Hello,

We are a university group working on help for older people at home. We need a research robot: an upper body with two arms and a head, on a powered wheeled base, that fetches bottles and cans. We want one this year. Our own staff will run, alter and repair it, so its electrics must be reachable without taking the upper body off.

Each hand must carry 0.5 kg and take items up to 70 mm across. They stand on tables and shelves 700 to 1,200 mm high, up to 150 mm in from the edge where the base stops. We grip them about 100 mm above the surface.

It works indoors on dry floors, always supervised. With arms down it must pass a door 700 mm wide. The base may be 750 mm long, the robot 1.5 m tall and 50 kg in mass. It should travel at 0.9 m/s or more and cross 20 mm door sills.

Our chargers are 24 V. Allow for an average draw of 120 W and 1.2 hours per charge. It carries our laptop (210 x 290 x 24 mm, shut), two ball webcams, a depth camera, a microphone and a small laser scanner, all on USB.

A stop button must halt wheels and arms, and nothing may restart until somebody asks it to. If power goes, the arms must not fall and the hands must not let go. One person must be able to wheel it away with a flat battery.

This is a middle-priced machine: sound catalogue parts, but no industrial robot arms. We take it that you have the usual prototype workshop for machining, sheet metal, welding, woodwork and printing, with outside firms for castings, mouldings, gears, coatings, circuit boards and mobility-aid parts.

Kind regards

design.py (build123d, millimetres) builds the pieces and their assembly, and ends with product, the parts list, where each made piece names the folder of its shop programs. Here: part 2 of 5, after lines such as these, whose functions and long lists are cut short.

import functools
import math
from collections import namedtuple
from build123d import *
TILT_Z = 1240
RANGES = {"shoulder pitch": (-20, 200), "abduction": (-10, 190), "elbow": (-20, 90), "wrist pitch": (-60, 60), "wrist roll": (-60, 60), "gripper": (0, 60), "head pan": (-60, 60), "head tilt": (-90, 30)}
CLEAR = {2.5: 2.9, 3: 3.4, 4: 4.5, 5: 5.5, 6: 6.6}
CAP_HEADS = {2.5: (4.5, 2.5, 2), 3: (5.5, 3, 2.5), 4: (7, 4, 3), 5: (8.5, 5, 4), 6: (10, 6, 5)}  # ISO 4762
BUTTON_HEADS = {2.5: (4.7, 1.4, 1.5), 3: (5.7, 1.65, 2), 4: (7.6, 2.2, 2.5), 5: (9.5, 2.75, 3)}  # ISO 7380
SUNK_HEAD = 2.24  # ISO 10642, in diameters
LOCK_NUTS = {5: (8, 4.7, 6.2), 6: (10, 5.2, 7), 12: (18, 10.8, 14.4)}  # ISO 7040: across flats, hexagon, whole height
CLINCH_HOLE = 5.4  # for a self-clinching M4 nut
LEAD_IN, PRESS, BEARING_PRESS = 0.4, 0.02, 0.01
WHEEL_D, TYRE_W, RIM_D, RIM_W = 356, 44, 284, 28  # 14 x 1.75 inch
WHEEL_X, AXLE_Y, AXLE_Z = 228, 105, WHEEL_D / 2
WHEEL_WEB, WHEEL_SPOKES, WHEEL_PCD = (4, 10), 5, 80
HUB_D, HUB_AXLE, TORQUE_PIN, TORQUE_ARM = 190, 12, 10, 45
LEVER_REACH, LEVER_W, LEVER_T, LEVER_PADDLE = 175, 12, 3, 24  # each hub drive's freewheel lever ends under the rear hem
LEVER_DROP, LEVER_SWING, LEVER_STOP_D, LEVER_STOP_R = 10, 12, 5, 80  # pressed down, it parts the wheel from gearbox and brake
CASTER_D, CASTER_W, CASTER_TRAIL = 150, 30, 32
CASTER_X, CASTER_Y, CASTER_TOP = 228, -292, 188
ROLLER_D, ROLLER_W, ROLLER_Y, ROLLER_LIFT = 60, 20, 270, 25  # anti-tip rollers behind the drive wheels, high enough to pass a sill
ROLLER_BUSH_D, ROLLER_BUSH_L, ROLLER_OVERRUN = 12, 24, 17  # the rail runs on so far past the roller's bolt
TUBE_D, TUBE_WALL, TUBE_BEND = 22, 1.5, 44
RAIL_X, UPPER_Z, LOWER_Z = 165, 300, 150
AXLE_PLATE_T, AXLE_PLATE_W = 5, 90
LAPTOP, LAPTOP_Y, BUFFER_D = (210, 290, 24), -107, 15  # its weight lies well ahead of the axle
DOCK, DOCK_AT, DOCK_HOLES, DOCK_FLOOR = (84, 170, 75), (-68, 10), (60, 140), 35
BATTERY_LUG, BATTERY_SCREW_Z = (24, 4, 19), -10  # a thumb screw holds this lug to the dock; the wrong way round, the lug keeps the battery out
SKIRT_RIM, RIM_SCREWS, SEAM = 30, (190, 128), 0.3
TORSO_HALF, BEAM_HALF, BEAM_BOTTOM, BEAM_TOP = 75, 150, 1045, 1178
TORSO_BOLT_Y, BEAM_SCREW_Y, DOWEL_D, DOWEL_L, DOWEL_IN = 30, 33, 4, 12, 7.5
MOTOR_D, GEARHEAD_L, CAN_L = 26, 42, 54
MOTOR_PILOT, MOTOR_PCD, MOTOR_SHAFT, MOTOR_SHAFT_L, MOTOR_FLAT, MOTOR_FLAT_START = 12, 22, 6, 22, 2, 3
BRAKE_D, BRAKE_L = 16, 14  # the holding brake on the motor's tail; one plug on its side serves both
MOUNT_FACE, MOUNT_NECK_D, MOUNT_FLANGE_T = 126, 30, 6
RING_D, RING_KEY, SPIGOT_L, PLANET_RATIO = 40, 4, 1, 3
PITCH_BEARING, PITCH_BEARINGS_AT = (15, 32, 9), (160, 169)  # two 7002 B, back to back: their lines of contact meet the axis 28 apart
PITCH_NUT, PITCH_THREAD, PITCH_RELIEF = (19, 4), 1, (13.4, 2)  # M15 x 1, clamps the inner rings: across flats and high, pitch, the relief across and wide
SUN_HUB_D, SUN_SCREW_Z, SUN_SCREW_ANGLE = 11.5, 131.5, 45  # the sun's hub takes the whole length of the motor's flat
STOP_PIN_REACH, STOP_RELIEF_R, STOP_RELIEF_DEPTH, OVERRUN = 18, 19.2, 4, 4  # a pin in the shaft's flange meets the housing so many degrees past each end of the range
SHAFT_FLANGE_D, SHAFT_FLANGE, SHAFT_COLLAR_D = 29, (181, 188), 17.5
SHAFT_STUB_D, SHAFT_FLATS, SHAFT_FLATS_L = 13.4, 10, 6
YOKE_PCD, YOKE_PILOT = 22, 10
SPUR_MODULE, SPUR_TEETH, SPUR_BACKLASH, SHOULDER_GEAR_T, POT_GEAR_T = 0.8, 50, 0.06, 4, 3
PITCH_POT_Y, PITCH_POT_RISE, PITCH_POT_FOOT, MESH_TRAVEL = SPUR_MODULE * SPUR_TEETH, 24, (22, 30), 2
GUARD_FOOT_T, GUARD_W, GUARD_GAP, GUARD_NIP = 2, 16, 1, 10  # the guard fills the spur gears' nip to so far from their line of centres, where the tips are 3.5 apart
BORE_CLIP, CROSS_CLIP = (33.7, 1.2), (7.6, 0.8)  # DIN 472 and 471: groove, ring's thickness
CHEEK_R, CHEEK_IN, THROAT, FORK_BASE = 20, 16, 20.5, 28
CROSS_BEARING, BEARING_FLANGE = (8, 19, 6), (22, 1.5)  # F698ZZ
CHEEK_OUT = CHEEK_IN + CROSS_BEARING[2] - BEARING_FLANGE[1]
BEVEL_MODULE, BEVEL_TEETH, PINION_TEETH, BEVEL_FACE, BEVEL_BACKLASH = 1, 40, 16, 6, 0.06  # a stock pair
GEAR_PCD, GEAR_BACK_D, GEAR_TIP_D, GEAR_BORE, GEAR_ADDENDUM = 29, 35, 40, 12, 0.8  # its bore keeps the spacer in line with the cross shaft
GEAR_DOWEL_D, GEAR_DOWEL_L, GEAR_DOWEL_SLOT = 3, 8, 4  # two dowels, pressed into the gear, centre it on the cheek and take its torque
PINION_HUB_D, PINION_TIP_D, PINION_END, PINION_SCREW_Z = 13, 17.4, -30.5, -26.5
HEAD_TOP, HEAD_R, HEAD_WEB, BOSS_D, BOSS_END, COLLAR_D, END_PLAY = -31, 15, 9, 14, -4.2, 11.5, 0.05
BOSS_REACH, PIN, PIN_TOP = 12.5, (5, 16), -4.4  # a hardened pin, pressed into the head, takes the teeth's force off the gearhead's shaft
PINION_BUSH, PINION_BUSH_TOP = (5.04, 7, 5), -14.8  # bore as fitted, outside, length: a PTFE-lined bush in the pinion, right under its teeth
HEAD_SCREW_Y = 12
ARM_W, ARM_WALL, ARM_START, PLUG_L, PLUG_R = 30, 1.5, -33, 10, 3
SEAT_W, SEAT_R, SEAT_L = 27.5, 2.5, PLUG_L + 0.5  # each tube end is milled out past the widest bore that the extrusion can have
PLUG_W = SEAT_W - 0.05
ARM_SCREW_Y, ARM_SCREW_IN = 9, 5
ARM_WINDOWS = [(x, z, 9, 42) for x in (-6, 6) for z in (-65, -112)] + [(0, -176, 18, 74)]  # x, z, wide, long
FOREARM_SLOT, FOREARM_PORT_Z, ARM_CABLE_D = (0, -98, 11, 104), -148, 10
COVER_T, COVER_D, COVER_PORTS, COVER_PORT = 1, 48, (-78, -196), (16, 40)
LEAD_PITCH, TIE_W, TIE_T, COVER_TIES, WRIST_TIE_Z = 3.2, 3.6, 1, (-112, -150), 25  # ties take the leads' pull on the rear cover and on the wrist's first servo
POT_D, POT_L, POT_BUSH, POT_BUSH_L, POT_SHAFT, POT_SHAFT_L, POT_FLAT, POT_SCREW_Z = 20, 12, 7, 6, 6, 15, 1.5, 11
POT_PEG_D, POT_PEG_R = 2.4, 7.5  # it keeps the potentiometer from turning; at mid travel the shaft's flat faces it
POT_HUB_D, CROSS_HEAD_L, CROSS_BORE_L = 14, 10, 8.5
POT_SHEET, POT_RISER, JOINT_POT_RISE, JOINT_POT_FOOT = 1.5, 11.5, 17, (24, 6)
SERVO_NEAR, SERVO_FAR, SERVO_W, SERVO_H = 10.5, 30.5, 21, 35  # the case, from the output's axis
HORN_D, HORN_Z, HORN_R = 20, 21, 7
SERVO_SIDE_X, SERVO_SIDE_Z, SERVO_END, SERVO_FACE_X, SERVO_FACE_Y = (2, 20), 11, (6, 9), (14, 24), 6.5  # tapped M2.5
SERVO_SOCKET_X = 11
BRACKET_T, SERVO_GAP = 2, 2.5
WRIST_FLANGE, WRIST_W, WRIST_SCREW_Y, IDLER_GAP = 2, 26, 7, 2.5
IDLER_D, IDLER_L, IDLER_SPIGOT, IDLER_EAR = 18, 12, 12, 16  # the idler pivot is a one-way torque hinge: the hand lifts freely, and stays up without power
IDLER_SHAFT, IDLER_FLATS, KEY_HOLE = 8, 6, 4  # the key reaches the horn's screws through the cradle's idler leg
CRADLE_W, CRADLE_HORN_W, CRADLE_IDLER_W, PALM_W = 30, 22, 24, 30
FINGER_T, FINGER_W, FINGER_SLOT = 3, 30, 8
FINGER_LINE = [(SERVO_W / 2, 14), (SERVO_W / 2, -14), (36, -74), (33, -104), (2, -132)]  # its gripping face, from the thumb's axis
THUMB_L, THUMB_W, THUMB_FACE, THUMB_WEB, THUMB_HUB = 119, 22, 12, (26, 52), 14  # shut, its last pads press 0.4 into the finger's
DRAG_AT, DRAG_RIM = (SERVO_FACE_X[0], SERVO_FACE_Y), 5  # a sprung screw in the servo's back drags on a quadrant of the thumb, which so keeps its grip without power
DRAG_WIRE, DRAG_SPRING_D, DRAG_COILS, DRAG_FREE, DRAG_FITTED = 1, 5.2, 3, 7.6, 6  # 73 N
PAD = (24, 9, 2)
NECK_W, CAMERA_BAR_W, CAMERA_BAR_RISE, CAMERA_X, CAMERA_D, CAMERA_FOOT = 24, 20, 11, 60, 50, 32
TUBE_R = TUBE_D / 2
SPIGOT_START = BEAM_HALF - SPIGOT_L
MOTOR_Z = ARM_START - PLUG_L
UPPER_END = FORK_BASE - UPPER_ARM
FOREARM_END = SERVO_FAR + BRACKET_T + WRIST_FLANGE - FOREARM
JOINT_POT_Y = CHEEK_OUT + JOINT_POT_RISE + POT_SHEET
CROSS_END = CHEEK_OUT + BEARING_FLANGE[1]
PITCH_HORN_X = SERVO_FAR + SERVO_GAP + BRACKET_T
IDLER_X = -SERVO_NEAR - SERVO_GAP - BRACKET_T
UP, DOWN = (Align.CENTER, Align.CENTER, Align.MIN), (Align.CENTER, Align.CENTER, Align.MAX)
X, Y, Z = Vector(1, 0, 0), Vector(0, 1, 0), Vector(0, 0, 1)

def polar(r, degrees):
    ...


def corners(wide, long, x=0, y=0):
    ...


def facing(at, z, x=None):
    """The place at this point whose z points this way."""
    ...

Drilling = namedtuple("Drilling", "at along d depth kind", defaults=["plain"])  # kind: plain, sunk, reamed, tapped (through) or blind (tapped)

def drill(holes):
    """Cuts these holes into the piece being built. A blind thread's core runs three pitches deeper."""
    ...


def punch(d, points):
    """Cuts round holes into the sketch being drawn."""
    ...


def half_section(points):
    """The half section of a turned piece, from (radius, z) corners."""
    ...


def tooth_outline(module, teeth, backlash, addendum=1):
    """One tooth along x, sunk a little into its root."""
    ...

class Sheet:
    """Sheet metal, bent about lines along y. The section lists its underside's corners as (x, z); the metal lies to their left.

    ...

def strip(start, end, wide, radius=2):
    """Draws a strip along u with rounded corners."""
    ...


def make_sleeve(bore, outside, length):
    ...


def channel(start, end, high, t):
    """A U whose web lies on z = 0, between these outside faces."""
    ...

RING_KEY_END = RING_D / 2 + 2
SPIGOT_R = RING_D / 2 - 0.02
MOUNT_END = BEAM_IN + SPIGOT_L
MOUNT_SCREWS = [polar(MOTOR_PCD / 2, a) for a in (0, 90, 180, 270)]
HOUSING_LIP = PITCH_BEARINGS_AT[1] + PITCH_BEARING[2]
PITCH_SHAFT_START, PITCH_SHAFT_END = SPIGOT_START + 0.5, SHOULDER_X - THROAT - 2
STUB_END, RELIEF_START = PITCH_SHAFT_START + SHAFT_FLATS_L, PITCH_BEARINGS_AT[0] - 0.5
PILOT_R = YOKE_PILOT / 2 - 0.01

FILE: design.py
YOKE_SCREWS = [polar(YOKE_PCD / 2, a) for a in (45, 135, 225, 315)]
PITCH_SHAFT_HOLES = [Drilling((*p, SHAFT_FLANGE[1]), -Z, 4, SHAFT_FLANGE[1] - SHAFT_FLANGE[0], "tapped") for p in YOKE_SCREWS]
STOP_PIN_HOLE = Drilling((0, SHAFT_FLANGE_D / 2, sum(SHAFT_FLANGE) / 2), -Y, DOWEL_D - PRESS, SHAFT_FLANGE_D / 2 + DOWEL_L - STOP_PIN_REACH + 0.5, "reamed")


def make_pitch_shaft():
    r, stub, relief, relief_end = PITCH_BEARING[0] / 2, SHAFT_STUB_D / 2, PITCH_RELIEF[0] / 2, RELIEF_START + PITCH_RELIEF[1]
    with BuildPart() as shaft:
        revolve(half_section([(0, PITCH_SHAFT_START), (stub, PITCH_SHAFT_START), (stub, STUB_END), (r, STUB_END + r - stub),
                              (r, RELIEF_START), (relief, RELIEF_START), (relief, relief_end), (r, relief_end),
                              (r, HOUSING_LIP), (SHAFT_COLLAR_D / 2, HOUSING_LIP), (SHAFT_COLLAR_D / 2, SHAFT_FLANGE[0]), (SHAFT_FLANGE_D / 2, SHAFT_FLANGE[0]),
                              (SHAFT_FLANGE_D / 2, SHAFT_FLANGE[1]), (PILOT_R, SHAFT_FLANGE[1]), (PILOT_R, PITCH_SHAFT_END), (0, PITCH_SHAFT_END)]), Axis.Z)
        chamfer(shaft.edges().group_by(Axis.Z)[0] + shaft.edges().group_by(Axis.Z)[-1], LEAD_IN)
        with Locations(*[(0, s * (SHAFT_FLATS / 2 + 1), PITCH_SHAFT_START) for s in (-1, 1)]):
            Box(2 * r, 2, SHAFT_FLATS_L, align=UP, mode=Mode.SUBTRACT)  # the planet carrier is pressed onto these flats
        drill([*PITCH_SHAFT_HOLES, STOP_PIN_HOLE])
    return shaft.part


@functools.cache
def spur_outline():
    with BuildSketch() as outline:
        Circle(SPUR_MODULE * (SPUR_TEETH / 2 - 1.25))
        with PolarLocations(0, SPUR_TEETH):
            add(tooth_outline(SPUR_MODULE, SPUR_TEETH, SPUR_BACKLASH))
    return outline.sketch


SHOULDER_GEAR_HOLES = [Drilling((*p, SHOULDER_GEAR_T), -Z, CLEAR[4], SHOULDER_GEAR_T) for p in YOKE_SCREWS]


def make_shoulder_gear():
    with BuildPart() as gear:
        extrude(spur_outline(), SHOULDER_GEAR_T)
        Hole(YOKE_PILOT / 2)
        drill(SHOULDER_GEAR_HOLES)
    return gear.part


POT_GEAR_Z = SHAFT_FLANGE[1] - BEAM_HALF - PITCH_POT_RISE  # from the potentiometer's front plate
POT_GEAR_HUB = POT_BUSH_L + 1
POT_GEAR_HOLES = [Drilling((POT_HUB_D / 2, 0, POT_SCREW_Z), -X, 3, POT_HUB_D / 2, "tapped")]


def make_pot_gear():
    with BuildPart() as gear:
        with BuildSketch(Plane.XY.offset(POT_GEAR_Z)):
            add(spur_outline())
        extrude(amount=POT_GEAR_T)
        with Locations((0, 0, POT_GEAR_HUB)):
            Cylinder(POT_HUB_D / 2, POT_GEAR_Z - POT_GEAR_HUB, align=UP)
        Hole(POT_SHAFT / 2)
        drill(POT_GEAR_HOLES)
    return gear.part


GUARD_TIP = SPUR_MODULE * (SPUR_TEETH / 2 + 1)
GUARD_HOLES = [Drilling((0, 0, 0), Z, POT_BUSH + 0.2, POT_SHEET + GUARD_FOOT_T),
               *(Drilling((x, 0, z), Z, 2 * (GUARD_TIP + GUARD_GAP), 2 * POT_GEAR_Z) for x, z in ((PITCH_POT_Y, 0), (0, POT_GEAR_Z - GUARD_GAP)))]  # room for both gears


def make_gear_guard():
    """It sits on the potentiometer's bracket, under the nut, and its x points to the shoulder's axis."""
    edge = POT_D / 2 + 1  # of the bracket
    with BuildPart() as guard:
        with Locations((PITCH_POT_Y / 2, 0, POT_SHEET)):
            Box(GUARD_W, 2 * GUARD_TIP, POT_GEAR_Z + POT_GEAR_T - POT_SHEET, align=UP)
        with Locations((PITCH_POT_Y / 2, 0, POT_GEAR_Z - GUARD_GAP)):
            Box(GUARD_W, 2 * GUARD_NIP, POT_GEAR_Z, align=UP, mode=Mode.SUBTRACT)
        with Locations((edge + 3, 0, POT_SHEET)):
            Box(POT_D + 3, POT_D, GUARD_FOOT_T, align=(Align.MAX, Align.CENTER, Align.MIN))
        with Locations((edge + 0.1, 0, 0)):
            Box(2.9, POT_D - 2, POT_SHEET + GUARD_FOOT_T, align=(Align.MIN, Align.CENTER, Align.MIN))  # a lip along the bracket's edge keeps it from turning
        drill(GUARD_HOLES)
    return guard.part


def pot_sheet(rise, foot):
    """A Z with the potentiometer's axis at x = 0 and its foot on z = 0."""
    return Sheet([(-POT_D / 2 - 1, rise), (POT_RISER, rise), (POT_RISER, 0), (foot + 4, 0)], POT_SHEET)


PITCH_POT, JOINT_POT = pot_sheet(PITCH_POT_RISE, PITCH_POT_FOOT[1]), pot_sheet(JOINT_POT_RISE, JOINT_POT_FOOT[0])
PITCH_POT_SCREWS = [(x, 0) for x in PITCH_POT_FOOT]
JOINT_POT_SCREWS = [(JOINT_POT_FOOT[0], s * JOINT_POT_FOOT[1]) for s in (-1, 1)]


def blank_pot_bracket(sheet, screws, pegs, travel=0):
    """With travel, its screws sit in slots by which the gears' mesh is set."""
    with BuildSketch() as blank:
        strip(0, sheet.length, POT_D + 2)
        with Locations((sheet.u(0, x=0), 0)):
            punch(POT_BUSH + 0.2, [(0, 0)])
            punch(POT_PEG_D + 0.2, [polar(POT_PEG_R, angle) for angle in pegs])
        with Locations(*[(sheet.u(2, x=x), y) for x, y in screws]):
            SlotCenterToCenter(travel, CLEAR[3], 90, mode=Mode.SUBTRACT) if travel else Circle(CLEAR[3] / 2, mode=Mode.SUBTRACT)
    return blank.sketch


def blank_pitch_pot_bracket():
    return blank_pot_bracket(PITCH_POT, PITCH_POT_SCREWS, (-90, 90), MESH_TRAVEL)  # a peg hole for each shoulder


def make_pitch_pot_bracket():
    return PITCH_POT.formed(blank_pitch_pot_bracket())


def blank_joint_pot_bracket():
    return blank_pot_bracket(JOINT_POT, JOINT_POT_SCREWS, (180,))


def make_joint_pot_bracket():
    return JOINT_POT.formed(blank_joint_pot_bracket())


# ---- Abduction and elbow ----
def gear_screws(count):
    """On the fork's front cheek, as (x, z)."""
    return [polar(GEAR_PCD / 2, 270 + k * 360 / count) for k in range(count)]


GEAR_DOWELS = [polar(GEAR_PCD / 2, angle) for angle in (0, 180)]


def cheek_holes(count):
    return [*(Drilling((0, s * CHEEK_OUT, 0), -s * Y, CROSS_BEARING[1] - BEARING_PRESS, CHEEK_OUT - CHEEK_IN, "reamed") for s in (-1, 1)),
            *(Drilling((x, -CHEEK_OUT, z), Y, CLEAR[3], CHEEK_OUT - CHEEK_IN) for x, z in gear_screws(count)),
            *(Drilling((x, -CHEEK_OUT, z), Y, GEAR_DOWEL_D, CHEEK_OUT - CHEEK_IN, "reamed") for x, z in GEAR_DOWELS[:1])]


def dowel_slot():
    """The gear's second dowel lies in a radial slot, in x and z."""
    with BuildSketch() as slot:
        with Locations(GEAR_DOWELS[1]):
            SlotOverall(GEAR_DOWEL_SLOT, GEAR_DOWEL_D)
    return slot.sketch


def plug_holes(z):
    """For the four screws that hold an arm tube on a plug."""
    return [Drilling((s * PLUG_W / 2, y, z), -s * X, 3, 7.5, "blind") for s in (-1, 1) for y in (-ARM_SCREW_Y, ARM_SCREW_Y)]


YOKE_GEAR_SCREWS, ELBOW_GEAR_SCREWS = 3, 6
FORK_POT_HOLES = [Drilling((x, CHEEK_OUT, z), -Y, 3, 5.5, "blind") for z, x in JOINT_POT_SCREWS]
YOKE_BASE_HOLES = [Drilling((0, 0, FORK_BASE), -Z, YOKE_PILOT, FORK_BASE - THROAT, "reamed"), *(Drilling((*p, THROAT), Z, CLEAR[4], FORK_BASE - THROAT, "sunk") for p in YOKE_SCREWS)]
ELBOW_BASE_HOLES = [Drilling((0, 0, FORK_BASE + PLUG_L), -Z, 10, FORK_BASE + PLUG_L - THROAT)]  # lightening


def cheek_outline(base=FORK_BASE):
    """In x and z."""
    with BuildSketch() as outline:
        Circle(CHEEK_R)
        Rectangle(2 * CHEEK_R, base, align=(Align.CENTER, Align.MIN))
    return outline.sketch


def plug_outline():
    with BuildSketch() as outline:
        RectangleRounded(PLUG_W, PLUG_W, PLUG_R)
    return outline.sketch


def plug(start, way):
    """The spigot that enters an arm tube."""
    with BuildPart() as spigot:
        with BuildSketch(Plane.XY.offset(start)):
            add(plug_outline())
        extrude(amount=way * PLUG_L)
        chamfer(spigot.edges().group_by(Axis.Z)[-1 if way > 0 else 0], LEAD_IN)
    return spigot.part


def fork(screws):
    with BuildPart() as body:
        with BuildSketch(Plane.XZ):
            add(cheek_outline())
        extrude(amount=CHEEK_OUT, both=True)
        with Locations((0, 0, THROAT)):
            Box(2 * CHEEK_R, 2 * CHEEK_IN, THROAT + CHEEK_R, align=DOWN, mode=Mode.SUBTRACT)
        with BuildSketch(Plane.XZ.offset(CHEEK_IN)):
            add(dowel_slot())
        extrude(amount=CHEEK_OUT - CHEEK_IN, mode=Mode.SUBTRACT)
        drill(cheek_holes(screws) + FORK_POT_HOLES)
    return body.part


def make_shoulder_yoke():
    with BuildPart() as yoke:
        add(fork(YOKE_GEAR_SCREWS))
        drill(YOKE_BASE_HOLES)
    return yoke.part


def make_elbow_fork():
    with BuildPart() as elbow:
        add(fork(ELBOW_GEAR_SCREWS))
        add(plug(FORK_BASE, 1))
        drill(ELBOW_BASE_HOLES + plug_holes(FORK_BASE + ARM_SCREW_IN))
    return elbow.part


HEAD_MOTOR_SCREWS = [polar(MOTOR_PCD / 2, a) for a in (0, 180, 270)]
HEAD_BASE_HOLES = [Drilling((0, 0, MOTOR_Z), Z, MOTOR_PILOT, HEAD_TOP - MOTOR_Z, "reamed"), *(Drilling((*p, MOTOR_Z), Z, CLEAR[2.5], HEAD_TOP - MOTOR_Z) for p in HEAD_MOTOR_SCREWS)]
HEAD_SHAFT_HOLE = Drilling((0, CHEEK_IN - END_PLAY, 0), -Y, CROSS_BEARING[0], CHEEK_IN - END_PLAY - BOSS_END, "reamed")
HEAD_PIN_HOLE = Drilling((0, 0, MOTOR_Z), Z, PIN[0] - PRESS, BOSS_D / 2 - MOTOR_Z)  # reamed in line with the motor's pilot
HEAD_SIDE_HOLES = [*plug_holes(ARM_START - ARM_SCREW_IN), *(Drilling((s * HEAD_R, HEAD_SCREW_Y, 0), -s * X, 3, HEAD_R, "tapped") for s in (-1, 1))]  # the set screw goes in on the outboard side


def web_outline(foot=HEAD_TOP):
    """The motor head's upright, in x and z."""
    with BuildSketch() as outline:
        Circle(HEAD_R)
        Rectangle(2 * HEAD_R, -foot, align=(Align.CENTER, Align.MAX))
    return outline.sketch


def boss_outline():
    """Round the cross shaft and down to the pinion's nose, in x and z."""
    with BuildSketch() as outline:
        Circle(BOSS_REACH)
        Rectangle(BOSS_D, BOSS_REACH, align=(Align.CENTER, Align.MAX), mode=Mode.INTERSECT)
        Circle(BOSS_D / 2)
    return outline.sketch


def make_motor_head():
    with BuildPart() as head:
        with Locations((0, 0, ARM_START)):
            Box(ARM_W, ARM_W, HEAD_TOP - ARM_START, align=UP)
        add(plug(ARM_START, -1))
        with BuildSketch(Plane.XZ.offset(-HEAD_WEB)):
            add(web_outline())
        extrude(amount=HEAD_WEB - ARM_W / 2)
        with BuildSketch(Plane.XZ.offset(-HEAD_WEB)):
            add(boss_outline())
        extrude(amount=HEAD_WEB - BOSS_END)
        with Locations(facing((0, BOSS_END, 0), Y)):
            Cylinder(COLLAR_D / 2, CHEEK_IN - END_PLAY - BOSS_END, align=UP)  # bears on the rear bearing's inner ring
        chamfer(head.edges().group_by(Axis.Y)[-1], LEAD_IN)
        drill([HEAD_SHAFT_HOLE, HEAD_PIN_HOLE, *HEAD_BASE_HOLES, *HEAD_SIDE_HOLES])
    return head.part


CROSS_GROOVE = (-CROSS_END - CROSS_CLIP[1] - 0.1, -CROSS_END)
CROSS_TIP, CROSS_TOP = -CROSS_END - 2.5, CROSS_END + CROSS_HEAD_L
CROSS_R = CROSS_BEARING[0] / 2 - 0.005  # g6, a push fit in bearings and head
CROSS_FLATS, CROSS_FLATS_L = 7, 5  # the head's set screw seats on the outboard one, which sets the potentiometer's zero
CROSS_BORE = Drilling((0, 0, CROSS_TOP), -Z, POT_SHAFT, CROSS_BORE_L, "reamed")
CROSS_SHAFT_HOLES = [Drilling((POT_HUB_D / 2, 0, JOINT_POT_Y - POT_SCREW_Z), -X, 3, POT_HUB_D / 2, "tapped")]


def make_cross_shaft():
    """Its z is the joint's y."""
    r, groove = CROSS_R, CROSS_CLIP[0] / 2
    with BuildPart() as shaft:
        revolve(half_section([(0, CROSS_TIP), (r, CROSS_TIP), (r, CROSS_GROOVE[0]), (groove, CROSS_GROOVE[0]), (groove, CROSS_GROOVE[1]), (r, CROSS_GROOVE[1]),
                              (r, CROSS_END), (COLLAR_D / 2, CROSS_END), (COLLAR_D / 2, CROSS_END + 1), (POT_HUB_D / 2, CROSS_END + 1), (POT_HUB_D / 2, CROSS_TOP), (0, CROSS_TOP)]), Axis.Z)
        chamfer(shaft.edges().group_by(Axis.Z)[0] + shaft.edges().group_by(Axis.Z)[-1], LEAD_IN)
        with Locations(*[(0, s * (CROSS_FLATS / 2 + 1), HEAD_SCREW_Y) for s in (-1, 1)]):
            Box(2 * r, 2, CROSS_FLATS_L, mode=Mode.SUBTRACT)
        drill([CROSS_BORE, *CROSS_SHAFT_HOLES])
    return shaft.part


def arm_screws(end):
    """In each side of an arm tube, as (y, z)."""
    return [(y, z) for y in (-ARM_SCREW_Y, ARM_SCREW_Y) for z in (ARM_START - ARM_SCREW_IN, end + ARM_SCREW_IN)]


def arm_tube_holes(end):
    return [Drilling((s * ARM_W / 2, y, z), -s * X, CLEAR[3], ARM_WALL) for s in (-1, 1) for y, z in arm_screws(end)]


FOREARM_PORT = Drilling((0, ARM_W / 2, FOREARM_PORT_Z), -Y, ARM_CABLE_D, ARM_WALL)
WINDOW_R = 3.5


def seat_outline():
    with BuildSketch() as outline:
        RectangleRounded(SEAT_W, SEAT_W, SEAT_R)
    return outline.sketch


def arm_tube(end):
    with BuildPart() as tube:
        with BuildSketch(Plane.XY.offset(ARM_START)):
            Rectangle(ARM_W, ARM_W)
            Rectangle(ARM_W - 2 * ARM_WALL, ARM_W - 2 * ARM_WALL, mode=Mode.SUBTRACT)
        extrude(amount=end - ARM_START)
        with BuildSketch(Plane.XY.offset(ARM_START - SEAT_L), Plane.XY.offset(end)):
            add(seat_outline())
        extrude(amount=SEAT_L, mode=Mode.SUBTRACT)
        drill(arm_tube_holes(end))
    return tube.part


def window_outlines(windows):
    with BuildSketch() as outlines:
        for across, z, wide, long in windows:
            with Locations((across, z)):
                RectangleRounded(wide, long, WINDOW_R)
    return outlines.sketch


def make_upper_arm_tube():
    with BuildPart() as tube:
        add(arm_tube(UPPER_END))
        with BuildSketch(Plane.XZ):
            add(window_outlines(ARM_WINDOWS))
        extrude(amount=ARM_W, both=True, mode=Mode.SUBTRACT)
    return tube.part


def make_forearm_tube():
    with BuildPart() as tube:
        add(arm_tube(FOREARM_END))
        with BuildSketch(Plane.YZ):
            add(window_outlines([FOREARM_SLOT]))
        extrude(amount=ARM_W, both=True, mode=Mode.SUBTRACT)
        drill([FOREARM_PORT])
    return tube.part


COVER = channel(-ARM_W / 2 - COVER_T, ARM_W / 2 + COVER_T, COVER_D / 2 - SEAM / 2, COVER_T)  # its y is the link's z


def blank_arm_cover(ports=(), ties=()):
    with BuildSketch() as blank:
        with Locations((COVER.length / 2, (ARM_START + UPPER_END) / 2)):
            RectangleRounded(COVER.length, ARM_START - UPPER_END - 1, 1)
        punch(CLEAR[3], [(COVER.u(leg, z=COVER_D / 2 - y), z) for leg in (0, 2) for y, z in arm_screws(UPPER_END) if y > 0])
        for z in ports:
            with Locations((COVER.length / 2, z)):
                SlotOverall(COVER_PORT[1], COVER_PORT[0], rotation=90, mode=Mode.SUBTRACT)  # for the leads
        for z in ties:
            with Locations(*[(COVER.length / 2 + s * (3 * LEAD_PITCH + TIE_T + 0.6) / 2, z) for s in (-1, 1)]):
                RectangleRounded(TIE_T + 0.6, TIE_W + 1.4, 0.5, mode=Mode.SUBTRACT)
    return blank.sketch


def make_front_arm_cover():
    return COVER.formed(blank_arm_cover())


def make_rear_arm_cover():
    return COVER.formed(blank_arm_cover(COVER_PORTS, COVER_TIES))


# ---- Wrist and hand: from the wrist's centre, x points outboard and z to the elbow ----
WRIST_PLUG_HOLES = [Drilling((0, s * WRIST_SCREW_Y, PLUG_L), -Z, 4, PLUG_L + WRIST_FLANGE, "tapped") for s in (-1, 1)]


def make_wrist_plug():
    with BuildPart() as end:
        Box(ARM_W, ARM_W, WRIST_FLANGE, align=DOWN)
        add(plug(0, 1))
        drill(WRIST_PLUG_HOLES + plug_holes(ARM_SCREW_IN))
    return end.part


PITCH_SERVO_X = PITCH_HORN_X + HORN_Z
WRIST_LEG_X = IDLER_X - IDLER_GAP
WRIST = Sheet([(WRIST_LEG_X, -IDLER_D / 2 - 1), (WRIST_LEG_X, SERVO_FAR), (PITCH_SERVO_X + SERVO_H / 2, SERVO_FAR)], BRACKET_T)
WRIST_IDLER_NUT = (WRIST.u(0, z=IDLER_EAR), 0)
WRIST_PLUG_SCREWS = [(0, s * WRIST_SCREW_Y) for s in (-1, 1)]


def blank_wrist_bracket():
    with BuildSketch() as blank:
        strip(0, WRIST.length, WRIST_W, 5)
        punch(IDLER_SPIGOT + 0.3, [(WRIST.u(0, z=0), 0)])
        punch(CLINCH_HOLE, [WRIST_IDLER_NUT])
        punch(CLEAR[4], [(WRIST.u(1, x=x), y) for x, y in WRIST_PLUG_SCREWS])
        punch(CLEAR[2.5], corners(2 * SERVO_END[1], 2 * SERVO_END[0], WRIST.u(1, x=PITCH_SERVO_X)))
    return blank.sketch


def make_wrist_bracket():
    return WRIST.formed(blank_wrist_bracket())


CRADLE_AXIS = SERVO_W / 2 + BRACKET_T  # the pitch axis, above the web's underside
CRADLE = channel(IDLER_X, PITCH_HORN_X, CRADLE_AXIS + 7, BRACKET_T)


def idler_section(play=0):
    """The end of the idler's shaft, with its flats toward y."""
    with BuildSketch() as section:
        Circle(IDLER_SHAFT / 2 + play)
        Rectangle(2 * IDLER_SHAFT, IDLER_FLATS + play, mode=Mode.INTERSECT)
    return section.sketch


def blank_wrist_cradle():
    (_, idler), (start, end), (horn, _) = CRADLE.spans
    with BuildSketch() as blank:
        strip(0, start + 5, CRADLE_IDLER_W, 4)
        strip(end - 5, CRADLE.length, CRADLE_HORN_W, 4)
        strip(start, end, CRADLE_W)
        with Locations((CRADLE.u(0, z=CRADLE_AXIS), 0)):
            add(idler_section(0.1), mode=Mode.SUBTRACT)
            punch(KEY_HOLE, [(0, s * HORN_R) for s in (-1, 1)])
        punch(CLEAR[2.5], [(CRADLE.u(2, z=CRADLE_AXIS), s * HORN_R) for s in (-1, 1)])
        punch(CLEAR[2.5], [(CRADLE.u(1, x=x), s * SERVO_SIDE_Z) for x in SERVO_SIDE_X for s in (-1, 1)])
        punch(9, [(CRADLE.u(1, x=SERVO_SOCKET_X), 0)])  # the roll servo's plug
    return blank.sketch


def make_wrist_cradle():
    return CRADLE.formed(blank_wrist_cradle())


PALM_HOLE_Z = BRACKET_T + SERVO_GAP + SERVO_FAR - SERVO_SIDE_X[1]
PALM = channel(-SERVO_W / 2 - BRACKET_T, SERVO_W / 2 + BRACKET_T, PALM_HOLE_Z + 4, BRACKET_T)


def blank_palm_bracket():
    with BuildSketch() as blank:
        strip(0, PALM.length, PALM_W)
        punch(CLEAR[2.5], [(PALM.length / 2, s * HORN_R) for s in (-1, 1)])
        punch(CLEAR[2.5], [(PALM.u(leg, z=PALM_HOLE_Z), s * SERVO_SIDE_Z) for leg in (0, 2) for s in (-1, 1)])
    return blank.sketch


def make_palm_bracket():
    return PALM.formed(blank_palm_bracket())


FINGER = Sheet(FINGER_LINE, FINGER_T, 2 * FINGER_T)


def blank_finger():
    with BuildSketch() as blank:
        strip(0, FINGER.length, FINGER_W, 3)
        punch(CLEAR[2.5] + 0.1, [(FINGER.u(0, z=SERVO_SIDE_X[0]), s * SERVO_SIDE_Z) for s in (-1, 1)])
        with Locations((FINGER.length, 0)):
            SlotOverall(2 * (FINGER.length - FINGER.spans[1][0] - 20), FINGER_SLOT, mode=Mode.SUBTRACT)  # parts it into two prongs
        SlotOverall(18, FINGER_SLOT, mode=Mode.SUBTRACT)  # the gripper servo's plug
    return blank.sketch


def make_finger():
    return FINGER.formed(blank_finger())


DRAG_R, DRAG_ANGLE = math.hypot(*DRAG_AT), -math.degrees(math.atan2(*DRAG_AT))  # in the thumb's blank, with the hand shut
THUMB = channel(-HORN_Z - BRACKET_T, HORN_Z + BRACKET_T, THUMB_FACE + DRAG_R + DRAG_RIM, BRACKET_T)  # its y runs from the axis to the tip


def drag_quadrant():
    """About the thumb's axis, on its idler side."""
    r = DRAG_R + DRAG_RIM
    with BuildSketch() as quadrant:
        Circle(r)
        with Locations((0, DRAG_RIM)):
            Rectangle(2 * r, 2 * r, align=(Align.MIN, Align.MAX), mode=Mode.INTERSECT)
        fillet(quadrant.vertices().filter_by(lambda v: math.hypot(v.X, v.Y) > DRAG_R and (v.X < 1 or v.Y > 1)), 3)
    return quadrant.sketch


def blank_thumb():
    (_, bend), (web, _), _ = THUMB.spans
    middle, axis, (root, shoulder) = THUMB.length / 2, THUMB.u(0, z=THUMB_FACE), THUMB_WEB
    edge = axis - THUMB_HUB / 2
    half = [(bend - 1, root), (bend - 1, -HORN_R - 5), (edge, -HORN_R - 5), (edge, root), ((edge + bend) / 2, shoulder), (web, shoulder), (middle - THUMB_W / 2, shoulder + 14), (middle - THUMB_W / 2, THUMB_L)]
    with BuildSketch() as blank:
        Polygon(*half, *[(THUMB.length - u, y) for u, y in half[::-1]], align=None)
        fillet(blank.vertices().group_by(Axis.Y)[0], 4)
        fillet(blank.vertices().group_by(Axis.Y)[-1], 2)
        with Locations((THUMB.length - axis, 0)):
            add(drag_quadrant())
            SlotArc(Edge.make_circle(DRAG_R, start_angle=DRAG_ANGLE - OVERRUN, end_angle=DRAG_ANGLE + RANGES["gripper"][1] + OVERRUN), CLEAR[2.5] + 0.1, mode=Mode.SUBTRACT)
        punch(CLEAR[2.5], [(u, s * HORN_R) for u in (axis, THUMB.length - axis) for s in (-1, 1)])
    return blank.sketch


def make_thumb():
    return THUMB.formed(blank_thumb())


def make_drag_spring():
    return make_sleeve(DRAG_SPRING_D - 2 * DRAG_WIRE, DRAG_SPRING_D, DRAG_FITTED)


def blank_grip_pad():
    with BuildSketch() as blank:
        RectangleRounded(*PAD[:2], 2)
    return blank.sketch


def make_grip_pad():
    with BuildPart() as pad:
        extrude(blank_grip_pad(), PAD[2])
    return pad.part


# ---- Head ----
NECK_Z = BEAM_TOP + SERVO_H / 2 + HORN_Z
NECK = channel(-HORN_Z - BRACKET_T, HORN_Z + BRACKET_T, TILT_Z - NECK_Z + NECK_W / 2, BRACKET_T)


def blank_neck_bracket():
    with BuildSketch() as blank:
        strip(0, NECK.length, NECK_W, 8)
        punch(CLEAR[2.5], [(NECK.length / 2, s * HORN_R) for s in (-1, 1)])
        punch(CLEAR[2.5], [(NECK.u(leg, z=TILT_Z - NECK_Z + s * HORN_R), 0) for leg in (0, 2) for s in (-1, 1)])
    return blank.sketch


def make_neck_bracket():
    return NECK.formed(blank_neck_bracket())


CAMERA_BAR_HALF = [(SERVO_H / 2 + 2, 0), (CAMERA_X - 14, CAMERA_BAR_RISE), (CAMERA_X + 10, CAMERA_BAR_RISE)]
CAMERA_BAR = Sheet([*((-x, z) for x, z in CAMERA_BAR_HALF[::-1]), *CAMERA_BAR_HALF], BRACKET_T)


def blank_camera_bar():
    with BuildSketch() as blank:
        strip(0, CAMERA_BAR.length, CAMERA_BAR_W, 6)
        punch(CLEAR[2.5], corners(2 * SERVO_END[1], 2 * SERVO_END[0], CAMERA_BAR.length / 2))
        punch(CLEAR[4], [(CAMERA_BAR.u(0, x=-CAMERA_X), 0), (CAMERA_BAR.u(4, x=CAMERA_X), 0)])
    return blank.sketch


def make_camera_bar():
    return CAMERA_BAR.formed(blank_camera_bar())


# ---- Standard parts ----
def hexagon(flats, start, high, mode=Mode.ADD):
    """Adds a hexagon along z to the piece being built, or cuts one."""
    with BuildSketch(Plane.XY.offset(start)) as outline:
        RegularPolygon(flats / 2, 6, major_radius=False)
    extrude(outline.sketch, high, mode=mode)


@functools.cache
def make_cap_screw(d, length):
    across, high, key = CAP_HEADS[d]
    with BuildPart() as screw:
        Cylinder(across / 2, high, align=UP)
        Cylinder(d / 2, length, align=DOWN)
        hexagon(key, high, -0.55 * high, Mode.SUBTRACT)
    return screw.part


@functools.cache
def make_button_screw(d, length):
    across, high, key = BUTTON_HEADS[d]
    with BuildPart() as screw:
        with BuildSketch(Plane.XZ):
            with BuildLine():
                Polyline((0.65 * key, high), (0, high), (0, -length), (d / 2, -length), (d / 2, 0), (across / 2, 0), (across / 2, 0.15 * high))
                RadiusArc((across / 2, 0.15 * high), (0.65 * key, high), -0.6 * across)
            make_face()
        revolve(axis=Axis.Z)
        hexagon(key, high, -0.6 * high, Mode.SUBTRACT)
    return screw.part


def make_sunk_screw(d, length):
    r = SUNK_HEAD * d / 2
    with BuildPart() as screw:
        revolve(half_section([(0, 0), (r, 0), (d / 2, d / 2 - r), (d / 2, -length), (0, -length)]), Axis.Z)
        hexagon(0.6 * d, 0, -0.4 * d, Mode.SUBTRACT)
    return screw.part


@functools.cache
def make_set_screw(length):
    with BuildPart() as screw:
        Cylinder(1.5, length, align=DOWN)
        chamfer(screw.edges().sort_by(Axis.Z)[0], 0.35)
        hexagon(1.5, 0, -1.5, Mode.SUBTRACT)
    return screw.part


def make_lock_nut(d):
    flats, high, whole = LOCK_NUTS[d]
    with BuildPart() as nut:
        hexagon(flats, 0, high)
        Cylinder(0.46 * flats, whole, align=UP)
        Hole(d / 2)
    return nut.part


def make_panel_nut(d, flats, high):
    with BuildPart() as nut:
        hexagon(flats, 0, high)
        Hole(d / 2)
    return nut.part


def make_clinch_nut():
    with BuildPart() as nut:
        revolve(half_section([(2, -0.9), (CLINCH_HOLE / 2, -0.9), (CLINCH_HOLE / 2, 0), (3.95, 0), (3.95, 2), (2, 2)]), Axis.Z)
    return nut.part


def make_standoff(length):
    with BuildPart() as post:
        hexagon(5.5, 0, length)
        Cylinder(1.5, 6, align=DOWN)
        drill([Drilling((0, 0, length), -Z, 3, 6)])
    return post.part


def make_thumb_screw():
    with BuildPart() as screw:
        Cylinder(8, 4, align=UP)
        Cylinder(2.5, 12, align=DOWN)
    return screw.part


def make_dowel(d=DOWEL_D, length=DOWEL_L):
    with BuildPart() as pin:
        Cylinder(d / 2, length, align=UP)
        chamfer(pin.edges().filter_by(GeomType.CIRCLE), 0.4)
    return pin.part


def make_circlip(groove, t, wide, lug):
    """DIN 471 on a shaft; with wide and lug below zero, DIN 472 in a bore."""
    r, gap = groove / 2, abs(wide) * 1.3
    with BuildPart() as clip:
        with BuildSketch():
            Circle(max(r, r + wide))
            with Locations((0, -r - lug / 2)):
                Rectangle(gap + 2 * abs(lug), abs(lug))
            Circle(max(r, r + lug), mode=Mode.INTERSECT)
            Circle(min(r, r + wide), mode=Mode.SUBTRACT)
            Rectangle(gap, 2 * groove, align=(Align.CENTER, Align.MAX), mode=Mode.SUBTRACT)
        extrude(amount=t)
    return clip.part


def make_inner_ring(bore, outside, wide):
    return make_sleeve(bore, bore + 0.32 * (outside - bore), wide)


def make_outer_ring(bore, outside, wide, flange=None):
    """With its balls and shields."""
    with BuildPart() as ring:
        Cylinder(outside / 2, wide, align=UP)
        if flange:
            with Locations((0, 0, wide)):
                Cylinder(flange[0] / 2, flange[1], align=DOWN)
        Hole((bore + 0.32 * (outside - bore)) / 2 + 0.05)
        with Locations((0, 0, 0), (0, 0, wide)):
            Cylinder((bore + 0.72 * (outside - bore)) / 2, 0.6, mode=Mode.SUBTRACT)
    return ring.part

def make_grommet(hole, panel):
    """Its groove runs from z = 0 to the panel's thickness."""
    r = hole / 2
    with BuildPart() as grommet:
        revolve(half_section([(r - 2, -1.5), (r + 2, -1.5), (r + 2, 0), (r, 0), (r, panel), (r + 2, panel), (r + 2, panel + 1.5), (r - 2, panel + 1.5)]), Axis.Z)
    return grommet.part


def make_tube_plug():
    """Its head lies under z = 0, and its three ribs are drawn as the tube's bore squeezes them."""
    rib = TUBE_R - TUBE_WALL + 0.05
    ribs = [point for z in (3, 6, 9) for point in ((rib - 1, z), (rib, z), (rib, z + 0.8), (rib - 1, z + 2))]
    with BuildPart() as plug:
        revolve(half_section([(0, -3), (TUBE_R - 1, -3), (TUBE_R, -2), (TUBE_R, 0), (rib - 1, 0), *ribs, (rib - 2.5, 11), (rib - 2.5, 0), (0, 0)]), Axis.Z)
    return plug.part


def make_oval_grommet():
    """For a slot in the arm's cover; its groove starts at z = 0."""
    wide, long = COVER_PORT
    with BuildPart() as grommet:
        for start, thick, more in ((-1, 1, 3), (0, COVER_T, 0), (COVER_T, 1, 3)):
            with BuildSketch(Plane.XY.offset(start)):
                SlotOverall(long + more, wide + more, rotation=90)
                SlotOverall(long - 3, wide - 3, rotation=90, mode=Mode.SUBTRACT)
            extrude(amount=thick)
    return grommet.part


def make_cable_tie():
    """Drawn tight round an arm's leads. Its head is too large for their grommet."""
    bundle = 3 * LEAD_PITCH
    with BuildPart() as tie:
        with BuildSketch():
            RectangleRounded(bundle + 2.4, bundle + 2.4, 2.6)
            with Locations((0, bundle / 2 + 3)):
                Rectangle(7, 6)
            RectangleRounded(bundle, bundle, 1.4, mode=Mode.SUBTRACT)
        extrude(amount=4.8)
    return tie.part


def make_strap(loop, head):
    """A narrow cable tie, drawn tight round these corners."""
    with BuildPart() as tie:
        with BuildSketch():
            Polygon(*loop, align=None)
            offset(amount=TIE_T)
            with Locations(head):
                Rectangle(4, 4)
            Polygon(*loop, align=None, mode=Mode.SUBTRACT)
        extrude(amount=TIE_W / 2, both=True)
    return tie.part


COVER_LANE, WRIST_LANE = COVER_D / 2 - COVER_T - 1.5 * LEAD_PITCH, PITCH_SERVO_X + (SERVO_H + LEAD_PITCH) / 2  # where the tied leads run


def make_cover_tie():
    half, inner = 1.5 * LEAD_PITCH, COVER_LANE - LEAD_PITCH / 2
    return make_strap([(-half, inner), (half, inner), (half, COVER_D / 2), (-half, COVER_D / 2)], (0, COVER_D / 2 + 2))


def make_wrist_tie():
    half = [(PITCH_SERVO_X - SERVO_H / 2, SERVO_W / 2), (PITCH_SERVO_X + SERVO_H / 2, SERVO_W / 2), (WRIST_LANE + LEAD_PITCH / 2, 1.5 * LEAD_PITCH)]
    return make_strap([*((x, -y) for x, y in half), *half[::-1]], (PITCH_SERVO_X, SERVO_W / 2 + 2))


def make_buffer():
    with BuildPart() as buffer:
        Cylinder(BUFFER_D / 2, BUFFER_D, align=UP)
        drill(FOOT_THREAD)
    return buffer.part


def make_idler_body():
    """It seats on z = 0, and its ear points to +x."""
    with BuildPart() as body:
        with BuildSketch():
            SlotCenterPoint((IDLER_EAR / 2, 0), (IDLER_EAR, 0), IDLER_SPIGOT)
            punch(CLEAR[4], [(IDLER_EAR, 0)])
        extrude(amount=BRACKET_T)
        Cylinder(IDLER_D / 2, IDLER_L, align=UP)
        Cylinder(IDLER_SPIGOT / 2, BRACKET_T, align=DOWN)
        chamfer(body.edges().group_by(Axis.Z)[0] + body.edges().group_by(Axis.Z)[-1], LEAD_IN)
        drill([Drilling((0, 0, -BRACKET_T), Z, IDLER_SHAFT + 0.06, IDLER_L)])
    return body.part


def make_idler_shaft():
    shoulder = 0.5 - BRACKET_T - IDLER_GAP
    with BuildPart() as shaft:
        with Locations((0, 0, shoulder)):
            Cylinder(IDLER_SHAFT / 2, IDLER_L + IDLER_GAP - 0.6, align=UP)
        with BuildSketch(Plane.XY.offset(shoulder)):
            add(idler_section())
        extrude(amount=-BRACKET_T - 1.5)
        chamfer(shaft.edges().group_by(Axis.Z)[0], LEAD_IN)
    return shaft.part


# ---- Bought drives ----
def sockets(places, wide, high, deep=4):
    """Cuts keyed sockets into the piece being built. Each place is a mouth, and its z points out."""
    with Locations(*places):
        Box(wide, high, deep, align=DOWN, mode=Mode.SUBTRACT)
        with Locations((0, high / 2)):
            Box(wide / 3, 1, deep, align=DOWN, mode=Mode.SUBTRACT)


def tapped(d, depth, points, along):
    return [Drilling(p, along, d, depth) for p in points]


MOTOR_THREADS = tapped(2.5, 5.5, [(*p, 0) for p in MOUNT_SCREWS], -Z)
MOTOR_TAIL = -GEARHEAD_L - CAN_L
MOTOR_SOCKET = facing((0, BRAKE_D / 2 + 1, MOTOR_TAIL - BRAKE_L + 5), Y, X)


def make_gearmotor_case():
    """The gearhead's face is z = 0."""
    r = MOTOR_D / 2
    with BuildPart() as case:
        revolve(half_section([(0, MOTOR_TAIL), (r - 1, MOTOR_TAIL), (r - 0.5, MOTOR_TAIL + 0.5), (r - 0.5, -GEARHEAD_L - 2), (r - 1.5, -GEARHEAD_L - 2), (r - 1.5, -GEARHEAD_L), (r, -GEARHEAD_L), (r, 0),
                              (MOTOR_PILOT / 2 - 0.01, 0), (MOTOR_PILOT / 2 - 0.01, 2), (MOTOR_SHAFT / 2 + 0.05, 2), (MOTOR_SHAFT / 2 + 0.05, -10), (0, -10)]), Axis.Z)
        with Locations((0, 0, MOTOR_TAIL)):
            Cylinder(BRAKE_D / 2, BRAKE_L, align=DOWN)
        with Locations(MOTOR_SOCKET):
            Box(9, 6.5, 5, align=DOWN)
        sockets([MOTOR_SOCKET], 7, 4)
        drill(MOTOR_THREADS)
    return case.part


def flatted(d, flat):
    """A round with a flat toward +x."""
    with BuildSketch() as outline:
        Circle(d / 2)
        with Locations((flat, 0)):
            Rectangle(d, d, align=(Align.MIN, Align.CENTER), mode=Mode.SUBTRACT)
    return outline.sketch


def make_gearmotor_shaft():
    with BuildPart() as shaft:
        extrude(flatted(MOTOR_SHAFT, MOTOR_FLAT), MOTOR_SHAFT_L)
        with Locations((0, 0, MOTOR_FLAT_START)):
            Cylinder(MOTOR_SHAFT / 2, MOTOR_FLAT_START + 9.9, align=DOWN)
    return shaft.part


RING_Z, RING_BORE, SUN_D = (MOUNT_END, SPIGOT_START), 34, 17  # a sun of 17, planets of 8.5, a ring of 34 across their pitch circles


def make_planetary_ring():
    with BuildPart() as ring:
        with BuildSketch(Plane.XY.offset(RING_Z[0])):
            Circle(SPIGOT_R)
            with Locations((-RING_D / 2, 0)):
                Rectangle(2 * (RING_KEY_END - RING_D / 2), RING_KEY - 0.04)
            Circle(RING_BORE / 2, mode=Mode.SUBTRACT)
        extrude(amount=RING_Z[1] - RING_Z[0] - 0.3)
    return ring.part


SUN_START = MOUNT_FACE + MOTOR_FLAT_START + 0.1
SUN_THREADS = tapped(3, SUN_HUB_D / 2 - MOTOR_FLAT, [(SUN_HUB_D / 2, 0, SUN_SCREW_Z)], -X)


def make_planetary_sun():
    with BuildPart() as sun:
        with Locations((0, 0, RING_Z[0] + 0.2)):
            Cylinder(SUN_D / 2, RING_Z[1] - RING_Z[0] - 0.4, align=UP)
            Cylinder(SUN_HUB_D / 2, RING_Z[0] + 0.2 - SUN_START, align=DOWN)
        extrude(flatted(MOTOR_SHAFT + 0.02, MOTOR_FLAT + 0.01), RING_Z[1], mode=Mode.SUBTRACT)
        drill(SUN_THREADS)
    return sun.part


def make_planet_carrier():
    with BuildPart() as carrier:
        with BuildSketch(Plane.XY.offset(RING_Z[1])):
            Circle(PITCH_BEARING[1] / 2 - 0.5)
            with BuildSketch(mode=Mode.SUBTRACT):
                Circle((SHAFT_STUB_D - PRESS) / 2)
                Rectangle(SHAFT_STUB_D + 1, SHAFT_FLATS - PRESS, mode=Mode.INTERSECT)
        extrude(amount=STUB_END - RING_Z[1] - 0.1)
        with BuildSketch(Plane.XY.offset(RING_Z[1])):
            with PolarLocations((RING_BORE + SUN_D) / 4, 3):
                Circle(2)
        extrude(amount=-1)
        with BuildSketch(Plane.XY.offset(RING_Z[1] - 0.4)):
            with PolarLocations((RING_BORE + SUN_D) / 4, 3):
                Circle((RING_BORE - SUN_D) / 4 - 0.1)
        extrude(amount=RING_Z[0] - RING_Z[1] + 0.6)
    return carrier.part


def bevel_wheel(teeth, mate, back, hub_d, tip_d, turn=0, addendum=1):
    """Straight bevel teeth on their cone, their outer corners turned off; the apex is the origin, and the hub ends at z = back."""
    cone, r = math.atan2(teeth, mate), BEVEL_MODULE * teeth / 2
    apex, toe = BEVEL_MODULE * mate / 2, 1 - BEVEL_FACE * math.sin(cone) / r
    outward, reach = Vector(math.cos(cone), 0, math.sin(cone)), r / math.cos(cone)
    heel = Vector(r, 0, -apex)
    root = heel - outward * 1.25 * BEVEL_MODULE
    outline = Plane(origin=heel - outward * reach, x_dir=outward, z_dir=outward.cross(Y)) * tooth_outline(BEVEL_MODULE, teeth / math.cos(cone), BEVEL_BACKLASH, addendum).face()
    tooth = Solid.make_loft([outline.outer_wire(), outline.scale(toe, about=(0, 0, 0)).outer_wire()], ruled=True) & Solid.make_cylinder(tip_d / 2, -back, Plane.XY.offset(back))
    with BuildPart() as wheel:
        revolve(half_section([(0, root.Z * toe), (root.X * toe, root.Z * toe), (root.X, root.Z), (hub_d / 2, root.Z - 0.8), (hub_d / 2, back), (0, back)]), Axis.Z)
        with PolarLocations(0, teeth, start_angle=turn):
            add(tooth)
    return wheel.part


BEVEL_THREADS = tapped(3, 7, [(*polar(GEAR_PCD / 2, 60 * k), -CHEEK_IN) for k in range(6)], Z)
PINION_THREADS = tapped(3, PINION_HUB_D / 2 - MOTOR_FLAT, [(PINION_HUB_D / 2, 0, PINION_SCREW_Z)], -X)


def make_bevel_gear():
    with BuildPart() as gear:
        add(bevel_wheel(BEVEL_TEETH, PINION_TEETH, -CHEEK_IN, GEAR_BACK_D, GEAR_TIP_D, 180 / BEVEL_TEETH, GEAR_ADDENDUM))
        Hole(GEAR_BORE / 2)
        drill(BEVEL_THREADS + [Drilling((z, x, -CHEEK_IN), Z, GEAR_DOWEL_D - PRESS, GEAR_DOWEL_L - CHEEK_OUT + CHEEK_IN + 1, "reamed") for x, z in GEAR_DOWELS])
    return gear.part


def make_bevel_pinion():
    with BuildPart() as pinion:
        add(bevel_wheel(PINION_TEETH, BEVEL_TEETH, PINION_END, PINION_HUB_D, PINION_TIP_D))
        extrude(flatted(MOTOR_SHAFT + 0.02, MOTOR_FLAT + 0.01), PINION_END, dir=Z, mode=Mode.SUBTRACT)
        drill([*PINION_THREADS, Drilling((0, 0, 0), -Z, PINION_BUSH[1] - PRESS, -MOTOR_Z - MOTOR_SHAFT_L)])  # the bush's seat
    return pinion.part


POT_SOCKET = facing((-8, 0, -POT_L - 2.5), -X, Y)


def make_potentiometer_body():
    """Its front plate is z = 0."""
    with BuildPart() as body:
        Cylinder(POT_D / 2, POT_L, align=DOWN)
        fillet(body.edges().sort_by(Axis.Z)[0], 1.5)
        Cylinder(POT_BUSH / 2, POT_BUSH_L, align=UP)
        with Locations((POT_PEG_R, 0)):
            Cylinder(POT_PEG_D / 2, POT_SHEET - 0.1, align=UP)
        with Locations(POT_SOCKET):
            Box(9, 5.5, 7, align=DOWN)
        sockets([POT_SOCKET], 7, 3.4)
        drill([Drilling((0, 0, POT_BUSH_L), -Z, POT_SHAFT + 0.1, POT_BUSH_L + 3)])
    return body.part


def make_potentiometer_shaft():
    with BuildPart() as shaft:
        extrude(flatted(POT_SHAFT - 0.02, POT_FLAT), POT_SHAFT_L)
        with Locations((0, 0, -2.9)):
            Cylinder(POT_SHAFT / 2 - 0.01, POT_BUSH_L + 4, align=UP)
    return shaft.part


SERVO_THREADS = [hole for s in (-1, 1) for hole in (
    *tapped(2.5, 4, [(x, s * SERVO_W / 2, z) for x in SERVO_SIDE_X for z in (-SERVO_SIDE_Z, SERVO_SIDE_Z)], -s * Y),
    *tapped(2.5, 4, [(SERVO_FAR, y, s * SERVO_END[1]) for y in (-SERVO_END[0], SERVO_END[0])], -X),
    *tapped(2.5, 4, [(x, s * SERVO_FACE_Y, -SERVO_H / 2) for x in SERVO_FACE_X], Z))]
SERVO_SOCKETS = {s: facing((SERVO_SOCKET_X, s * SERVO_W / 2, 0), s * Y, X) for s in (-1, 1)}
HORN_T = 3.2
HORN_THREADS = [hole for s in (-1, 1) for hole in tapped(2.5, HORN_T, [(*polar(HORN_R, 90 * k), s * HORN_Z) for k in range(4)], -s * Z)]


def make_servo_case():
    """The output's axis is z, and the case's long end points to +x."""
    with BuildPart() as case:
        with BuildSketch():
            strip(-SERVO_NEAR, SERVO_FAR, SERVO_W, 2.5)
        extrude(amount=SERVO_H / 2, both=True)
        Hole(3.1)
        sockets(SERVO_SOCKETS.values(), 7, 3.4)
        drill(SERVO_THREADS)
    return case.part


def make_servo_output():
    """The horn, and the idler disc opposite."""
    with BuildPart() as output:
        Cylinder(3, 2 * HORN_Z)
        with Locations(*[(0, 0, s * (HORN_Z - HORN_T / 2)) for s in (-1, 1)]):
            Cylinder(HORN_D / 2, HORN_T)
        drill(HORN_THREADS)
    return output.part


HUB_SEAT = RAIL_X + TUBE_R + AXLE_PLATE_T - WHEEL_X  # z runs outward from the tyre's middle, and x up
HUB_FACE, HUB_STUD_L, HUB_LEAD = -8, 23, 2 * TORQUE_ARM - 8
HUB_BOSS_R = TORQUE_ARM + 12
HUB_GLAND = facing((HUB_LEAD, 0, HUB_SEAT + 1), -Z)
HUB_THREADS = tapped(6, 11, [(*polar(WHEEL_PCD / 2, k * 360 / WHEEL_SPOKES), WHEEL_WEB[0]) for k in range(WHEEL_SPOKES)], -Z)


def make_hub_drive_case():
    """It has the lever's stops for either side of the robot."""
    beside = math.degrees(math.asin((LEVER_W + LEVER_STOP_D) / 2 / LEVER_STOP_R))
    with BuildPart() as case:
        with Locations((0, 0, HUB_SEAT + 6)):
            Cylinder(HUB_D / 2, HUB_FACE - HUB_SEAT - 6, align=UP)
        fillet(case.edges().filter_by(GeomType.CIRCLE), 5)
        with Locations((0, 0, (HUB_SEAT + HUB_FACE) / 2 + 3)):
            with PolarLocations(HUB_D / 2, 18):
                Box(8, 5, 28)  # cooling ribs
        with Locations((0, 0, HUB_SEAT)):
            Cylinder(HUB_BOSS_R, 6, align=UP)
            Cylinder(HUB_BOSS_R + 3, 1.9, align=UP)  # keeps the lever's ring on
            Cylinder(HUB_AXLE / 2, HUB_STUD_L, align=DOWN)
            with Locations((TORQUE_ARM, 0)):
                Cylinder(TORQUE_PIN / 2, AXLE_PLATE_T + 2, align=DOWN)
        with Locations(*[(*polar(LEVER_STOP_R, s * (90 + LEVER_DROP + angle)), HUB_SEAT + 2) for s in (-1, 1) for angle in (-beside, LEVER_SWING + beside)]):
            Cylinder(LEVER_STOP_D / 2, 4, align=UP)
        with Locations(HUB_GLAND):
            Cylinder(6, 5, align=DOWN)
        drill([Drilling((0, 0, HUB_FACE), -Z, 30.1, 25)])
    return case.part


def make_freewheel_lever():
    """Its ring turns on the case's boss and works the clutch inside, which has a detent at each end."""
    with BuildPart() as lever:
        with BuildSketch(Plane.XY.offset(HUB_SEAT + 2)):
            Circle(HUB_BOSS_R + 8)
            Rectangle(LEVER_REACH, LEVER_W, align=(Align.MIN, Align.CENTER))
            Circle(HUB_BOSS_R + 0.05, mode=Mode.SUBTRACT)
        extrude(amount=LEVER_T)
        with BuildSketch(Plane.XY.offset(HUB_SEAT + 2 + LEVER_T)):
            with Locations((LEVER_REACH - LEVER_W / 2, 0)):
                SlotOverall(LEVER_PADDLE, LEVER_W)
        extrude(amount=-LEVER_PADDLE)
    return lever.part


def make_hub_drive_output():
    with BuildPart() as output:
        revolve(half_section([(0, HUB_FACE - 24.9), (15, HUB_FACE - 24.9), (15, HUB_FACE + 0.5), (55, HUB_FACE + 0.5), (55, WHEEL_WEB[0]), (20, WHEEL_WEB[0]), (20, WHEEL_WEB[1] + 3), (0, WHEEL_WEB[1] + 3)]), Axis.Z)
        drill(HUB_THREADS)
    return output.part


def make_drive_wheel():
    r = RIM_D / 2
    with BuildPart() as wheel:
        with BuildSketch(Plane.XY.offset(WHEEL_WEB[0])) as web:
            Circle(r - 5)
            with PolarLocations(0, WHEEL_SPOKES, start_angle=180 / WHEEL_SPOKES):
                Polygon((68, 0), (r - 22, -52), (r - 12, 0), (r - 22, 52), align=None, mode=Mode.SUBTRACT)
            fillet(web.vertices().filter_by(lambda v: math.hypot(v.X, v.Y) < r - 6), 12)
            punch(40.1, [(0, 0)])
            punch(CLEAR[6], [hole.at[:2] for hole in HUB_THREADS])
        extrude(amount=WHEEL_WEB[1] - WHEEL_WEB[0])
        revolve(half_section([(r - 12, -RIM_W / 2 + 3), (r, -RIM_W / 2), (r, RIM_W / 2), (r - 12, RIM_W / 2 - 3)]), Axis.Z)
    return wheel.part


def make_tyre():
    with BuildPart() as tyre:
        Torus((WHEEL_D - TYRE_W) / 2, TYRE_W / 2)
        Hole(RIM_D / 2)
    return tyre.part


CASTER_CROWN, CASTER_BARREL_TOP, CASTER_STUD_L, CASTER_GAP = CASTER_D + 6, CASTER_TOP - 6, 20, 38


def make_caster_stem():
    """The origin lies on the floor under it."""
    with BuildPart() as stem:
        revolve(half_section([(0, CASTER_CROWN), (9, CASTER_CROWN), (9, CASTER_CROWN + 3), (6, CASTER_CROWN + 3), (6, CASTER_TOP + CASTER_STUD_L), (0, CASTER_TOP + CASTER_STUD_L)]), Axis.Z)
        hexagon(19, CASTER_TOP, CASTER_BARREL_TOP - CASTER_TOP + 0.1)
    return stem.part


def make_caster_fork():
    axle = (CASTER_TRAIL, CASTER_D / 2)
    with BuildPart() as fork:
        with BuildSketch(Plane.YZ) as leg:
            Polygon((-17, CASTER_CROWN + 8), (axle[0] - 9, axle[1] - 10), (axle[0] + 12, axle[1] - 10), (19, CASTER_CROWN + 8), align=None)
            fillet(leg.vertices().group_by(Axis.Y)[0], 8)
        extrude(amount=CASTER_GAP / 2 + 4, both=True)
        with Locations((0, 0, CASTER_CROWN)):
            Box(CASTER_GAP, CASTER_D, CASTER_D, align=DOWN, mode=Mode.SUBTRACT)
            Cylinder(CASTER_GAP / 2 + 1, CASTER_BARREL_TOP - CASTER_CROWN, align=UP)
        with Locations(facing((0, *axle), X)):
            Cylinder(4, CASTER_GAP + 22)
            with Locations(*[(0, 0, s * (CASTER_GAP / 2 + 6)) for s in (-1, 1)]):
                Cylinder(7, 5)  # the axle's head and nut
        drill([Drilling((0, 0, CASTER_CROWN), Z, 18.4, 3.1), Drilling((0, 0, CASTER_CROWN), Z, 12.1, CASTER_TOP - CASTER_CROWN)])
    return fork.part


def make_caster_wheel():
    r = CASTER_D / 2
    with BuildPart() as wheel:
        Torus(r - CASTER_W / 2, CASTER_W / 2)
        with BuildSketch():
            Circle(r - CASTER_W + 6)
            with PolarLocations(30, 5):
                Ellipse(10, 12, mode=Mode.SUBTRACT)
        extrude(amount=6, both=True)
        Cylinder(15, CASTER_GAP - 0.4)
        Hole(4.05)
    return wheel.part


def make_roller_bush():
    """The bolt clamps it against the rail's sleeve, which ends at z = 0."""
    with BuildPart() as bush:
        Cylinder(ROLLER_BUSH_D / 2, ROLLER_BUSH_L, align=UP)
        with Locations((0, 0, 0.75), (0, 0, ROLLER_BUSH_L - 0.75)):
            Cylinder(ROLLER_BUSH_D / 2 + 3, 1.5)
        Hole(3.1)
    return bush.part


def make_roller():
    with BuildPart() as roller:
        with Locations((0, 0, ROLLER_BUSH_L / 2)):
            Cylinder(ROLLER_D / 2, ROLLER_W)
        fillet(roller.edges().filter_by(GeomType.CIRCLE), 7)
        Hole(ROLLER_BUSH_D / 2 + 0.05)
    return roller.part


# ---- Bought electrics and sensors ----
def unit(size, threads, radius=4, plugs=()):
    """A boxed unit that stands on z = 0, with tapped holes and sockets."""
    with BuildPart() as box:
        with BuildSketch():
            RectangleRounded(*size[:2], radius)
        extrude(amount=size[2])
        drill(threads)
        if plugs:
            sockets(plugs, 11, 7.5)
    return box.part


DOCK_THREADS = tapped(4, 9, [(*p, 0) for p in corners(*DOCK_HOLES)], Z) + tapped(5, 10, [(0, DOCK[1] / 2, DOCK_FLOOR + BATTERY_SCREW_Z)], -Y)
